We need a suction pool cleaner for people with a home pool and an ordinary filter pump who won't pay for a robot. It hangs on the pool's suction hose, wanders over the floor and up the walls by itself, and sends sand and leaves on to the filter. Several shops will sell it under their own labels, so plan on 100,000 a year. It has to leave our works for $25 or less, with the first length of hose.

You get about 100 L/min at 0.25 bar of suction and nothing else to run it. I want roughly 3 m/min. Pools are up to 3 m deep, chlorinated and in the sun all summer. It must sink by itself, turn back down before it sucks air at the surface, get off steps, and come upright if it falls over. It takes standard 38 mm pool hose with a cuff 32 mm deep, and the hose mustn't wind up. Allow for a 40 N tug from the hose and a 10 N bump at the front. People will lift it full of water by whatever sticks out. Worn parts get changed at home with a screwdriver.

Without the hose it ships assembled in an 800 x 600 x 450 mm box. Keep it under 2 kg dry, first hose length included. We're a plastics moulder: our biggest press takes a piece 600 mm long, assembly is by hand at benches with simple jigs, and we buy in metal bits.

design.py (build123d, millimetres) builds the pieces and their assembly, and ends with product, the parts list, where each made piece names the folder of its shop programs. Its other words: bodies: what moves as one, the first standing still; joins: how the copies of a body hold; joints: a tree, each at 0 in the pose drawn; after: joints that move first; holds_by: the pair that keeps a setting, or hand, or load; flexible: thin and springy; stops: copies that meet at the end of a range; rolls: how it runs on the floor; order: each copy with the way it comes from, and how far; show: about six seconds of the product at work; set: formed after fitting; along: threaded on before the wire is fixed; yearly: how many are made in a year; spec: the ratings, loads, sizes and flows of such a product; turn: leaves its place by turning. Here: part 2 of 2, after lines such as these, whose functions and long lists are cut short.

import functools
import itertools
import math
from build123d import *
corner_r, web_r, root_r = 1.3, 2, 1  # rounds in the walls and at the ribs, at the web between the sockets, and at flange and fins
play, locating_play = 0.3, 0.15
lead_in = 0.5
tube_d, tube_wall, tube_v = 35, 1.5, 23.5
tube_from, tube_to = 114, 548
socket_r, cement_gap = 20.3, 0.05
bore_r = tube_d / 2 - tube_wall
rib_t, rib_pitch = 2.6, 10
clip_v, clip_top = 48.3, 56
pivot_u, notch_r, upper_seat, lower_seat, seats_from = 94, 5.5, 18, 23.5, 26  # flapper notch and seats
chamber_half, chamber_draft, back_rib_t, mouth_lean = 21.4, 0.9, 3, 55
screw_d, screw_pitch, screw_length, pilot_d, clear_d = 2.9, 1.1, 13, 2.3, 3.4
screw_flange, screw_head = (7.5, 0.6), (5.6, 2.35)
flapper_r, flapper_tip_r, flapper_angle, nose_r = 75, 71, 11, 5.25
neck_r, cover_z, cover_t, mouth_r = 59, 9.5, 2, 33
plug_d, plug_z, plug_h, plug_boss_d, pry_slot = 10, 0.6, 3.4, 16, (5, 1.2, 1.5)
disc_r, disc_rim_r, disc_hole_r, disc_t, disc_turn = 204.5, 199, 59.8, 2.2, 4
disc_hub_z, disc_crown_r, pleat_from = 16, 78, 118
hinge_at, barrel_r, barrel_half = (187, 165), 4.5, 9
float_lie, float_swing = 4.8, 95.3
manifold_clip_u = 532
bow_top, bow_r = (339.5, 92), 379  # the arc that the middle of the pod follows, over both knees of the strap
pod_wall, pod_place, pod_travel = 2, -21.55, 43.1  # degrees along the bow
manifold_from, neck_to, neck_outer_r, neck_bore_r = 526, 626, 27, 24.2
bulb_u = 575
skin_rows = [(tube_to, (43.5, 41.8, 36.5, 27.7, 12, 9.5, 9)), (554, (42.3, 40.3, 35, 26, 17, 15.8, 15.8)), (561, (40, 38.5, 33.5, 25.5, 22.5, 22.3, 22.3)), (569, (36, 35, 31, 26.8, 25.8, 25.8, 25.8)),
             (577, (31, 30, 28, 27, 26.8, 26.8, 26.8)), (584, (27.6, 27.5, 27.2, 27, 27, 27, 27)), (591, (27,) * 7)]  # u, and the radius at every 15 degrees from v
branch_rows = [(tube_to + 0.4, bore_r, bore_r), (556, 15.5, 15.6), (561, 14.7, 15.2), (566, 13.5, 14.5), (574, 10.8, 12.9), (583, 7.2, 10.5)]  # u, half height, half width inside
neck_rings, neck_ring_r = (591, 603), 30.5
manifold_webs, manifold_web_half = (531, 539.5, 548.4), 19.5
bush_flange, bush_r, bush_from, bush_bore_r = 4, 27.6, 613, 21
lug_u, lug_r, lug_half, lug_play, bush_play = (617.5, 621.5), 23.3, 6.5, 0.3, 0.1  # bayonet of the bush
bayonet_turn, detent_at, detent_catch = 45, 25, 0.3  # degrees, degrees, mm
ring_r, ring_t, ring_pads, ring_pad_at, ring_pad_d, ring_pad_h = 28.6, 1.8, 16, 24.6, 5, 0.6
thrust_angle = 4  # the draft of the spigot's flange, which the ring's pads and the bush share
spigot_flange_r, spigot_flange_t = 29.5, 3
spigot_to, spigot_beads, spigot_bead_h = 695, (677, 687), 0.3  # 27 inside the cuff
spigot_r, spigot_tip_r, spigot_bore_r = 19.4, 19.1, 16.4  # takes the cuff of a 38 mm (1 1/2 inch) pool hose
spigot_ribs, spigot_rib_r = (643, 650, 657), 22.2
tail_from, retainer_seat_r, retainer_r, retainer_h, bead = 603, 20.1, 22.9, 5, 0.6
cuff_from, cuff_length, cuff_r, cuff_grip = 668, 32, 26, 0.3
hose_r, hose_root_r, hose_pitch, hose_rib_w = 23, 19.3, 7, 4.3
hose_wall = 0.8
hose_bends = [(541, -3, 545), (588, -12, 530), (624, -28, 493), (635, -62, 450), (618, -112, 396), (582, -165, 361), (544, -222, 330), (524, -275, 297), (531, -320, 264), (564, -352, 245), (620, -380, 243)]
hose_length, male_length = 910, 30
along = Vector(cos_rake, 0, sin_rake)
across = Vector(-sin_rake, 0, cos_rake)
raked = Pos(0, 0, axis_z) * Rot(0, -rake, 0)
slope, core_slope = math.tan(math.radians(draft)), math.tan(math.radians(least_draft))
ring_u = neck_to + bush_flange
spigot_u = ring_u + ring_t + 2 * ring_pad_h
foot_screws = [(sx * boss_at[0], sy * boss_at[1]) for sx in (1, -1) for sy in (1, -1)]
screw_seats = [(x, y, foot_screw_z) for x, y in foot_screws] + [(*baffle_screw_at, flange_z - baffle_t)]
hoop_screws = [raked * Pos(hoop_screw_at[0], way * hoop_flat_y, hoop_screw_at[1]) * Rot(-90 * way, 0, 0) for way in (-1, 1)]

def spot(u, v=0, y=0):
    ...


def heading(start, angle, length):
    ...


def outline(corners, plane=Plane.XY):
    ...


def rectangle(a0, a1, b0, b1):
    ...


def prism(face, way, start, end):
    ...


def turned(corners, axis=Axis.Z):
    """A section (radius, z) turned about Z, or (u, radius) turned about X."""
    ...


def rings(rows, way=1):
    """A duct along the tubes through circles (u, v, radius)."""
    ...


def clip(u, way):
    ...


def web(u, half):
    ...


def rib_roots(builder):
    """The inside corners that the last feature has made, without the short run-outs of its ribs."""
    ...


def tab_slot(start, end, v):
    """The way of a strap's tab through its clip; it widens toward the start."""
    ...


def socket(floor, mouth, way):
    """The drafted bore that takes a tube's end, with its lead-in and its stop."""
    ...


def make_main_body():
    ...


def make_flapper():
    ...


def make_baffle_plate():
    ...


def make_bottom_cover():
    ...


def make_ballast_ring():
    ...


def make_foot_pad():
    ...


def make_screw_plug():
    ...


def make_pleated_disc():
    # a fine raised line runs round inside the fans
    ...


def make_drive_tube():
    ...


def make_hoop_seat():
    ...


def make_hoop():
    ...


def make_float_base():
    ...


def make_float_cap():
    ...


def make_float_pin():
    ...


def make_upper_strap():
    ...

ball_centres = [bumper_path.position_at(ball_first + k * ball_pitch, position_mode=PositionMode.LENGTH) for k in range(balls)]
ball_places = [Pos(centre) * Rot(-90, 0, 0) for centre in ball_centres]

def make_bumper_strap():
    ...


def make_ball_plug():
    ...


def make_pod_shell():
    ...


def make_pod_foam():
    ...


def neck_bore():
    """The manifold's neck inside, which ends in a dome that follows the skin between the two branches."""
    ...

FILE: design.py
def branch(way):
    """One of the two ducts that sweep in from the sockets to the neck."""
    middle = lambda u, h: way * (tube_v - bore_r + (u - branch_rows[0][0]) * slope + h)
    return Solid.make_loft([Wire([Edge.make_ellipse(w, h, Plane((u, 0, middle(u, h)), x_dir=(0, 1, 0), z_dir=(1, 0, 0)))]) for u, h, w in branch_rows], ruled=True)


def manifold_skin():
    """Two shoulders that flow into the round neck."""
    sections = []
    for u, quarter in skin_rows:
        radii = (quarter + quarter[-2:0:-1]) * 2
        points = [Vector(u, *heading((0, 0), 90 - 15 * k, r)) for k, r in enumerate(radii)]
        sections.append(Wire([Edge.make_spline(points, periodic=True, parameters=list(range(len(points) + 1)))]))
    return Solid.make_loft(sections)


def lug_ways():
    """Fingers of the branch cores, which reach up the neck to form the undersides of the bayonet's lugs."""
    start, end = tube_to + 4, lug_u[0]
    top, spread = neck_bore_r + (end - bulb_u) * core_slope + 0.05, (end - start) * core_slope
    sleeve = turned([(start, bore_r), (start, top + spread), (end, top), (end, bore_r + spread)], Axis.X)
    width = outline([(start, -lug_half - spread), (end, -lug_half), (end, lug_half), (start, lug_half + spread)])
    return [sleeve & prism(width, (0, 0, way), 0, neck_outer_r) for way in (1, -1)]


def manifold_bores():
    """Sockets, branches and the slots of both strap clips, all drawn toward the tubes."""
    end = manifold_clip_u + 2 * rib_pitch + rib_t
    return [b for way in (1, -1) for b in (socket(tube_to, manifold_from, way), branch(way), tab_slot(manifold_from, end, way * clip_v))]


@functools.cache
def make_manifold():
    collar_to = manifold_webs[-1] + 2 * rib_t
    with BuildPart() as manifold:
        # ribbed collar round the sockets, with a strap clip on each side
        extrude(outline(rectangle(manifold_from, collar_to, -6, 6), Plane.XZ), 1, both=True)
        add([rings([(manifold_from, tube_v, socket_r), (collar_to, tube_v, socket_r)], way) for way in (1, -1)])
        fillet(manifold.edges(Select.NEW).filter_by(Axis.X), web_r)
        for ribs in ([clip(manifold_clip_u + k * rib_pitch, way) for k in range(2) for way in (1, -1)], [web(u, manifold_web_half) for u in manifold_webs]):
            add(ribs)
            fillet(rib_roots(manifold), corner_r)
        # shoulders, with the last ribs
        split(bisect_by=Plane.YZ.offset(tube_to), keep=Keep.BOTTOM)
        add([manifold_skin(), web(manifold_webs[-1], manifold_web_half), *(clip(manifold_clip_u + 2 * rib_pitch, way) for way in (1, -1))])
        # neck, with two rings
        beads = [c for u in neck_rings for c in ((u - 1.7, neck_outer_r, corner_r), (u - 1, neck_ring_r, 0.9), (u + 1, neck_ring_r, 0.9), (u + 1.7, neck_outer_r, corner_r))]
        start = neck_rings[0] - 3.5
        revolve(outline([(start, 0), (start, neck_outer_r - 0.6), (neck_rings[0] - 1.7, neck_outer_r + 0.3, corner_r), *beads[1:], (neck_to, neck_outer_r), (neck_to, 0)], Plane.XZ), Axis.X)
        add([neck_bore(), *manifold_bores(), *lug_ways()], mode=Mode.SUBTRACT)
        # two lugs for the bush's bayonet
        lugs = turned([(lug_u[0], lug_r), (lug_u[0], neck_outer_r - 1), (lug_u[1], neck_outer_r - 1), (lug_u[1], lug_r + lead_in), (lug_u[1] - lead_in, lug_r + 0.05)], Axis.X)
        add(lugs & prism(outline([(lug_u[0], 0.05 - lug_half), (lug_u[1], 0.15 - lug_half), (lug_u[1], lug_half - 0.15), (lug_u[0], lug_half - 0.05)]), (0, 0, 1), -neck_outer_r, neck_outer_r))
    return manifold.part


def thrust_cone(r):
    """How much thicker each side of the thrust bearing is at this radius than at the middle of its pads."""
    return (r - ring_pad_at) * math.tan(math.radians(thrust_angle))


def bayonet_groove():
    """One L of the bayonet: in along the skirt, then round it, over a detent, to a stop."""
    floor, out, half = lug_r - locating_play, neck_outer_r, lug_half + play
    round_skirt = lambda angle, r: heading((0, 0), 90 + angle, r)
    stop = bayonet_turn + math.degrees(math.asin(lug_half / lug_r))
    way_in = prism(outline([(bush_from, -half - lead_in), (lug_u[0], -half), (lug_u[1] + play, -half), (lug_u[1] + play, half), (lug_u[0], half), (bush_from, half + lead_in)]), (0, 0, 1), 0, out)
    way_round = prism(outline([(0, 0), (0, out + 6), round_skirt(stop, out + 6)], Plane.YZ), (1, 0, 0), lug_u[0] - lug_play, lug_u[1] + play)
    detent = outline([round_skirt(detent_at - 4, floor - 0.2), (*round_skirt(detent_at, lug_r + detent_catch + 0.1), 1), round_skirt(detent_at + 4, floor - 0.2)], Plane.YZ)
    return way_in.fuse(way_round).cut(turned([(bush_from, 0), (bush_from, floor - 0.2), (lug_u[0] - lug_play, floor), (neck_to, floor), (neck_to, 0)], Axis.X), prism(detent, (1, 0, 0), bush_from, neck_to))


@functools.cache
def make_swivel_bush():
    top, mouth = neck_bore_r + (neck_to - bulb_u) * core_slope - bush_play, bush_bore_r + 0.2 + lead_in
    r = top - (neck_to - bush_from) * slope
    with BuildPart() as bush:
        revolve(outline([(bush_from, bush_bore_r), (bush_from, r - lead_in), (bush_from + lead_in, r), (neck_to, top), (neck_to, bush_r), (ring_u - thrust_cone(bush_r - 0.1), bush_r - 0.1),
                         (ring_u - thrust_cone(mouth), mouth), (ring_u - lead_in, bush_bore_r + 0.2)], Plane.XZ), Axis.X)
        add([Rot(turn, 0, 0) * bayonet_groove() for turn in (0, 180)], mode=Mode.SUBTRACT)
    return bush.part


@functools.cache
def make_thrust_ring():
    high = ring_t + 2 * ring_pad_h
    with BuildPart() as ring:
        with BuildSketch(Plane.XY.offset(ring_pad_h)):
            Circle(ring_r)
            Circle(bush_bore_r, mode=Mode.SUBTRACT)
        extrude(amount=ring_t)
        # low pads with sloping flanks on both faces: water and grit pass between them
        r = ring_pad_d / 2
        with PolarLocations(ring_pad_at, ring_pads):
            add(turned([(0, -lead_in), (r - lead_in, -lead_in), (r + lead_in, ring_pad_h + 0.1), (r + lead_in, high - ring_pad_h - 0.1), (r - lead_in, high + lead_in), (0, high + lead_in)]))
        # the pads lie with their whole faces on the bush and on the spigot's flange, either way up
        inner, outer = bush_bore_r - 1, ring_r + 1
        revolve(outline([(inner, -thrust_cone(inner)), (outer, -thrust_cone(outer)), (outer, high + thrust_cone(outer)), (inner, high + thrust_cone(inner))], Plane.XZ), Axis.Z, mode=Mode.INTERSECT)
    return ring.part


retainer_to = bush_from - play


def spigot_taper(u):
    """The radius of the hose's seat."""
    return spigot_tip_r + (spigot_r - spigot_tip_r) * (spigot_to - lead_in - u) / (spigot_to - lead_in - spigot_ribs[-1] - 1.5)


def spigot_bore():
    wide = spigot_bore_r + (spigot_to - tail_from) * core_slope
    return turned([(tail_from, 0), (tail_from, wide + 1), (tail_from + 3, wide), (spigot_to, spigot_bore_r), (spigot_to, 0)], Axis.X)


@functools.cache
def make_spigot():
    journal, groove, top = bush_bore_r - play, retainer_to - retainer_h - play, spigot_u + spigot_flange_t
    tail = [(tail_from, 0), (tail_from, retainer_seat_r - 0.5), (groove - 1, retainer_seat_r + bead), (groove, retainer_seat_r + bead), (groove, retainer_seat_r), (retainer_to, retainer_seat_r), (retainer_to, journal)]
    flange = [(spigot_u + thrust_cone(journal), journal), (spigot_u + thrust_cone(spigot_flange_r), spigot_flange_r), (top - 0.2, spigot_flange_r, 0.8), (top + 0.6, spigot_r, 1)]
    ribs = [c for u in spigot_ribs for c in ((u - 1.5, spigot_r), (u - 1, spigot_rib_r, 0.9), (u + 1, spigot_rib_r, 0.9), (u + 1.5, spigot_r))]
    beads = [c for u in spigot_beads for c in ((u - 0.4, spigot_taper(u - 0.4)), (u, spigot_taper(u) + spigot_bead_h), (u + 2, spigot_taper(u + 2)))]
    with BuildPart() as spigot:
        revolve(outline([*tail, *flange, *ribs, *beads, (spigot_to - lead_in, spigot_tip_r), (spigot_to, spigot_tip_r - lead_in), (spigot_to, 0)], Plane.XZ), Axis.X)
        add(spigot_bore(), mode=Mode.SUBTRACT)
    return spigot.part


@functools.cache
def make_swivel_retainer():
    r = retainer_seat_r + 0.1
    with BuildPart() as retainer:
        revolve(outline([(r, 0), (retainer_r, 0), (retainer_r - 0.1, retainer_h), (r + 0.1 + play, retainer_h), (r + 0.1, retainer_h - lead_in)], Plane.XZ), Axis.Z)
    return retainer.part


hose_points = [Vector(p) for p in (spot(cuff_from + cuff_length), *hose_bends)]
hose_chords = [b - a for a, b in zip(hose_points, hose_points[1:])]
hose_curve = Edge.make_spline(hose_points, [along, hose_chords[-1].normalized()], parameters=[0, *itertools.accumulate(c.length for c in hose_chords)], scale=False)
hose_curve_length = hose_curve.length


def on_hose(s):
    """The plane across the hose, s from the first cuff."""
    on_curve = min(max(s, 0), hose_curve_length)
    way = hose_curve % (on_curve / hose_curve_length)
    return Plane(hose_curve @ (on_curve / hose_curve_length) + way * (s - on_curve), x_dir=Vector(0, -0.6, 0.8).cross(way), z_dir=way)


@functools.cache
def make_hose():
    end = hose_length - cuff_length
    count = int((end - male_length - 22) / hose_pitch)
    last, neck = count * hose_pitch, end - male_length
    grip = lambda s: spigot_taper(cuff_from + cuff_length + s) - cuff_grip
    circles = lambda rows: [on_hose(s) * Edge.make_circle(r) for s, r in rows]
    band = lambda edges: [Face.make_surface_from_curves(a, b) for a, b in zip(edges, edges[1:])]
    places = [on_hose((k + 0.5) * hose_pitch) for k in range(count)]
    # the ribs and the roots between them, outside and inside
    faces, ends = [], []
    for r, half in ((hose_root_r, hose_rib_w / 2), (hose_root_r - hose_wall, hose_rib_w / 2 - hose_wall)):
        crest = Face.revolve(Edge.make_ellipse(hose_r - hose_root_r, half, Plane((r, 0, 0), x_dir=(1, 0, 0), z_dir=(0, 1, 0)), -90, 90), 360, Axis.Z)
        roots = [place * Pos(0, 0, z) * Edge.make_circle(r) for place in places for z in (-half, half)]
        faces += [place * crest for place in places] + [band(roots[k:k + 2])[0] for k in range(1, len(roots) - 1, 2)]
        ends.append((roots[0], roots[-1]))
    # the male and the female cuff close the wall
    male = [(last, hose_root_r + 1), (last + 1, cuff_r), (neck - 1, cuff_r - 1.5), (neck, spigot_r), (end, spigot_tip_r), (end, spigot_tip_r - 1.5), (neck - 2.5, spigot_r - 1.5),
            (neck - 2.5, cuff_r - 3), (last + 2.5, cuff_r - 1.5), (last + 1.5, hose_root_r - hose_wall)]
    female = [(0, hose_root_r + 1), (0, cuff_r - 1), (-1, cuff_r), (1 - cuff_length, cuff_r - 1), (-cuff_length, cuff_r - 2), (-cuff_length, grip(-cuff_length) + 1),
              (1 - cuff_length, grip(1 - cuff_length)), (-3, grip(-3))]
    (outer_first, outer_last), (inner_first, inner_last) = ends
    with BuildPart() as hose:
        add(Solid(Shell(faces + band([outer_last, *circles(male), inner_last]) + band([outer_first, *circles(female), inner_first]))), clean=False)
    return hose.part


def tapping_screw():
    (flange_d, rim), (head_d, head_h), r = screw_flange, screw_head, screw_d / 2
    with BuildPart() as screw:
        revolve(outline([(0, -screw_length), (r - 0.6, -screw_length), (r, 1.3 - screw_length), (r, 0), (flange_d / 2, 0), (flange_d / 2, rim), (head_d / 2, rim), (head_d / 2, head_h, 1.5), (0, head_h)], Plane.XZ), Axis.Z)
        with Locations((0, 0, head_h)), PolarLocations(0, 2, 0, 180):
            Box(3.6, 0.8, 3, mode=Mode.SUBTRACT)
    return screw.part


bow_centre = Vector(spot(bow_top[0], bow_top[1] - bow_r))
pod_up = across.rotate(Axis.Y, pod_place)
pod_at = Plane(bow_centre + pod_up * bow_r, x_dir=Vector(0, 1, 0).cross(pod_up), z_dir=pod_up).location
flapper_swing = upper_seat + lower_seat - 2 * flapper_angle
float_at = Pos(*spot(*hinge_at)) * Rot(0, -float_lie, 0)

if __name__ == "__main__":
    screw, plug, tube, shell, foam = tapping_screw(), make_screw_plug(), make_drive_tube(), make_pod_shell(), make_pod_foam()
    assembly = Compound(children=[
        Location() * make_main_body(),  # Main body-1
        raked * Pos(pivot_u, 0, 0) * Rot(0, flapper_angle - lower_seat, 0) * make_flapper(),  # Flapper-1
        Location() * make_baffle_plate(),  # Baffle plate-1
        Pos(0, 0, cover_z + cover_t) * make_ballast_ring(),  # Ballast ring-1
        Location() * make_bottom_cover(),  # Bottom cover-1
        Location() * make_foot_pad(),  # Foot pad-1
        *[place * screw for place in [Pos(seat) * Rot(180, 0, 0) for seat in screw_seats] + hoop_screws],  # Tapping screw
        *[Pos(x, y, plug_z) * plug for x, y in foot_screws],  # Screw plug
        Rot(0, 0, disc_turn) * make_pleated_disc(),  # Pleated disc-1
        *[raked * Pos(tube_from, 0, way * tube_v) * tube for way in (1, -1)],  # Drive tube
        raked * make_hoop_seat(),  # Hoop seat-1
        raked * make_hoop(),  # Hoop-1
        float_at * make_float_base(),  # Float base-1
        float_at * make_float_cap(),  # Float cap-1
        float_at * Rot(0, 0, 90) * make_float_pin(),  # Float pin-1
        raked * make_upper_strap(),  # Upper strap-1
        *[pod_at * Rot(turn, 0, 0) * shell for turn in (0, 180)],  # Pod shell
        *[pod_at * Rot(turn, 0, 0) * foam for turn in (0, 180)],  # Pod foam
        Location() * make_bumper_strap(),  # Bumper strap-1
        *[place * make_ball_plug() for place in ball_places],  # Ball plug
        raked * make_manifold(),  # Manifold-1
        raked * Rot(-bayonet_turn, 0, 0) * make_swivel_bush(),  # Swivel bush-1
        raked * Pos(ring_u, 0, 0) * Rot(0, 90, 0) * make_thrust_ring(),  # Thrust ring-1
        raked * make_spigot(),  # Spigot-1
        raked * Pos(retainer_to - retainer_h, 0, 0) * Rot(0, 90, 0) * make_swivel_retainer(),  # Swivel retainer-1
        Location() * make_hose(),  # Hose-1
    ])

light_blue, teal = "#62b8e6 plastic", "#078a94 plastic"
# The plastics are UV-stabilised grades, the TPU a polyether one, the foam closed-cell EVA and the hose a blend of PE and EVA
made = {
    "Main body": ("ASA", light_blue), "Flapper": ("TPU", teal), "Baffle plate": ("ASA", teal), "Bottom cover": ("ASA", light_blue),
    "Ballast ring": ("stainless steel 316", "stainless steel"), "Foot pad": ("TPU", light_blue), "Screw plug": ("TPU", light_blue), "Pleated disc": ("TPU", "#0a8fa3 plastic"), "Drive tube": ("PVC", "#04787f plastic"),
    "Hoop seat": ("ASA", teal), "Hoop": ("PP", teal), "Float base": ("PP", teal), "Float cap": ("PP", teal), "Float pin": ("ASA", teal),
    "Upper strap": ("HDPE", light_blue), "Pod shell": ("PP", teal), "Pod foam": ("foam", "white foam"),
    "Bumper strap": ("HDPE", light_blue), "Ball plug": ("HDPE", light_blue),
    "Manifold": ("ASA", light_blue), "Swivel bush": ("ASA", light_blue), "Thrust ring": ("HDPE", "white plastic"), "Spigot": ("PP", light_blue),
    "Swivel retainer": ("HDPE", "white plastic"),
}
staked = ("Float pin",)
up, down, near, far = [0, 0, 1], [0, 0, -1], [0, -1, 0], [0, 1, 0]
float_way = Vector(math.cos(math.radians(float_lie)), 0, math.sin(math.radians(float_lie)))
mouth_way = Vector(-math.cos(math.radians(mouth_lean)), 0, -math.sin(math.radians(mouth_lean)))
step = 10  # a beat, at five beats a second: 3 m/min
three, four = (1, 2, 3), (1, 2, 3, 4)

product = {
    "name": "Suction pool cleaner",
    "yearly": 100000,
    "pieces": {
        **{name: {"folder": name.lower().replace(" ", "_"), "material": material, "finish": finish} | ({"set": True} if name in staked else {}) for name, (material, finish) in made.items()},
        "Tapping screw": {"bought": f"DIN 968 flange-head tapping screw ST{screw_d} x {screw_length} F", "material": "stainless steel 316", "finish": "stainless steel", "grams": 1.5,
                          "threads": [{"male": True, "d": screw_d, "pitch": -screw_pitch, "from": [0, 0, 0], "to": [0, 0, -screw_length]}]},
        "Hose": {"bought": "corrugated pool hose 38 mm x 0.91 m, with cuffs", "material": "LDPE", "finish": "#17c3a0 plastic", "grams": 180, "flexible": True},
    },
    "bodies": {
        "frame": ["Main body-1"],
        "flapper": ["Flapper-1"],
        "disc": ["Pleated disc-1"],
        "float": ["Float base-1", "Float cap-1", "Float pin-1"],
        "pod": ["Pod shell-1", "Pod shell-2", "Pod foam-1", "Pod foam-2"],
        "swivel": ["Spigot-1", "Swivel retainer-1", "Hose-1"],
    },
    "joins": [
        # solvent cement for PVC and ASA
        *[[f"Drive tube-{k}", end, "glue"] for k in (1, 2) for end in ("Main body-1", "Manifold-1")],
        ["Hoop seat-1", "Drive tube-1", "glue"], ["Hoop-1", "Hoop seat-1", "snap"],
        *[[f"Screw plug-{k}", "Foot pad-1", "press"] for k in four],
        *[[strap_copy, end, "snap"] for strap_copy in ("Upper strap-1", "Bumper strap-1") for end in ("Main body-1", "Manifold-1")],
        ["Float cap-1", "Float base-1", "weld"], ["Float pin-1", "Float base-1", "stake"],
        ["Pod shell-1", "Pod shell-2", "weld"],
        *[[f"Ball plug-{k}", "Bumper strap-1", "press"] for k in three],
        # the bush's bayonet clicks over its detents, and turns out again by hand
        ["Swivel bush-1", "Manifold-1", "snap"], ["Swivel retainer-1", "Spigot-1", "snap"],
        ["Hose-1", "Spigot-1", "press"],
    ],

    "joints": [
        # the flapper has no pin: its nose rocks loose in the notch
        {"name": "flapper", "type": "hinge", "on": "frame", "moves": "flapper", "at": spot(pivot_u), "axis": far, "range": [0, flapper_swing], "holds_by": "load"},
        {"name": "disc", "type": "hinge", "on": "frame", "moves": "disc", "at": [0, 0, disc_hub_z], "axis": up},
        {"name": "float", "type": "hinge", "on": "frame", "moves": "float", "at": spot(*hinge_at), "axis": near, "range": [0, float_swing], "holds_by": "load"},
        {"name": "pod", "type": "hinge", "on": "frame", "moves": "pod", "at": list(bow_centre), "axis": far, "range": [0, pod_travel], "after": {"float": 90},
         "holds_by": ["Pod foam-1", "Upper strap-1"]},
        {"name": "swivel", "type": "hinge", "on": "frame", "moves": "swivel", "at": spot(ring_u), "axis": list(along), "holds_by": "load"},
    ],
    "stops": [
        {"joint": "flapper", "at": 0, "between": ["Flapper-1", "Main body-1"]},
        {"joint": "flapper", "at": flapper_swing, "between": ["Flapper-1", "Main body-1"]},
        {"joint": "float", "at": 0, "between": ["Float cap-1", "Upper strap-1"]},
        {"joint": "float", "at": float_swing, "between": ["Float base-1", "Hoop-1"]},
        {"joint": "pod", "at": 0, "between": ["Pod shell-1", "Hoop-1"]},
        {"joint": "pod", "at": pod_travel, "between": ["Pod shell-2", "Drive tube-1"]},
    ],
    "order": [
        {"put": ["Main body-1"]},
        {"put": ["Drive tube-1", "Drive tube-2"], "from": list(along), "travel": 40},
        {"put": ["Hoop seat-1"], "from": list(along), "travel": 420},
        {"put": ["Flapper-1"], "from": list(mouth_way), "travel": 110},
        {"put": ["Baffle plate-1"], "path": [list(across * -7), list(mouth_way * 70)]},
        {"put": ["Tapping screw-5"], "from": down, "travel": 25},
        {"put": ["Pleated disc-1"], "from": down, "travel": 30},
        {"put": ["Ballast ring-1"], "from": down, "travel": 20},
        {"put": ["Bottom cover-1"], "from": down, "travel": 20},
        {"put": ["Foot pad-1"], "from": down, "travel": 30},
        {"put": [f"Tapping screw-{k}" for k in four], "from": down, "travel": 25},
        {"put": [f"Screw plug-{k}" for k in four], "from": down, "travel": 10},
        {"put": ["Hoop-1"], "path": [list(across * 60), list(along * 420)]},
        {"put": ["Tapping screw-6"], "from": near, "travel": 25},
        {"put": ["Tapping screw-7"], "from": far, "travel": 25},
        {"group": "balance", "steps": [
            {"put": ["Pod shell-2"]},
            *[{"put": [copy], "from": list(pod_up), "travel": 30} for copy in ("Pod foam-2", "Upper strap-1", "Pod foam-1", "Pod shell-1")]]},
        {"put": ["@balance"], "from": list(along), "travel": 460},
        {"group": "bumper", "steps": [{"put": ["Bumper strap-1"]}, {"put": [f"Ball plug-{k}" for k in three], "from": far, "travel": 15}]},
        {"put": ["@bumper"], "path": [list(along * 40), [0, -250, 0]]},
        {"group": "swivel", "steps": [
            {"put": ["Spigot-1"]},
            {"put": ["Thrust ring-1"], "from": list(-along), "travel": 40},
            {"put": ["Swivel bush-1"], "from": list(-along), "travel": 40},
            {"put": ["Swivel retainer-1"], "from": list(-along), "travel": 20}]},
        {"put": ["Manifold-1"], "from": list(along), "travel": 40},
        {"put": ["@swivel"], "from": list(along), "travel": 40, "turn": {"at": spot(ring_u), "axis": list(along), "angle": bayonet_turn}},
        {"group": "float", "steps": [{"put": ["Float base-1"]}, {"put": ["Float cap-1"], "from": list(float_way), "travel": 10}]},
        {"put": ["@float"], "from": up, "travel": 60},
        {"put": ["Float pin-1"], "from": near, "travel": 35},
        {"put": ["Hose-1"], "from": list(along), "travel": 35},
    ],
    # It has no wheels: it slides over the floor on its pad and disc
    "rolls": {"along": [1, 0, 0], "wheels": []},
    "show": [
        {"move": {"float": 86}, "seconds": 0.8},
        {"move": {"pod": pod_travel}, "seconds": 0.8},
        *[{"move": {"flapper": flapper_swing * (k % 2), "roll": step * k, "disc": 7 * k, "swivel": 18 * math.sin(k * math.pi / 8)}, "seconds": 0.2} for k in range(1, 17)],
        {"move": {"pod": 0}, "seconds": 0.6},
        {"move": {"float": 0}, "seconds": 0.6},
    ],
    "spec": {
        "grams": 1700,
        # the 0.25 bar are suction
        "flows": [{"of": "water", "bar": 0.25, "in": [0, 0, cover_z + 1], "out": list(on_hose(hose_length - cuff_length - 5).origin), "open": {"flapper": seat}, "bore": 14} for seat in (0, flapper_swing)],
        "loads": [{"on": "Hose-1", "newtons": 40, "way": list(along), "at": spot(cuff_from + cuff_length / 2)}, {"on": "Bumper strap-1", "newtons": 10, "way": [-1, 0, 0], "at": list(ball_centres[-1])}],
    },
}
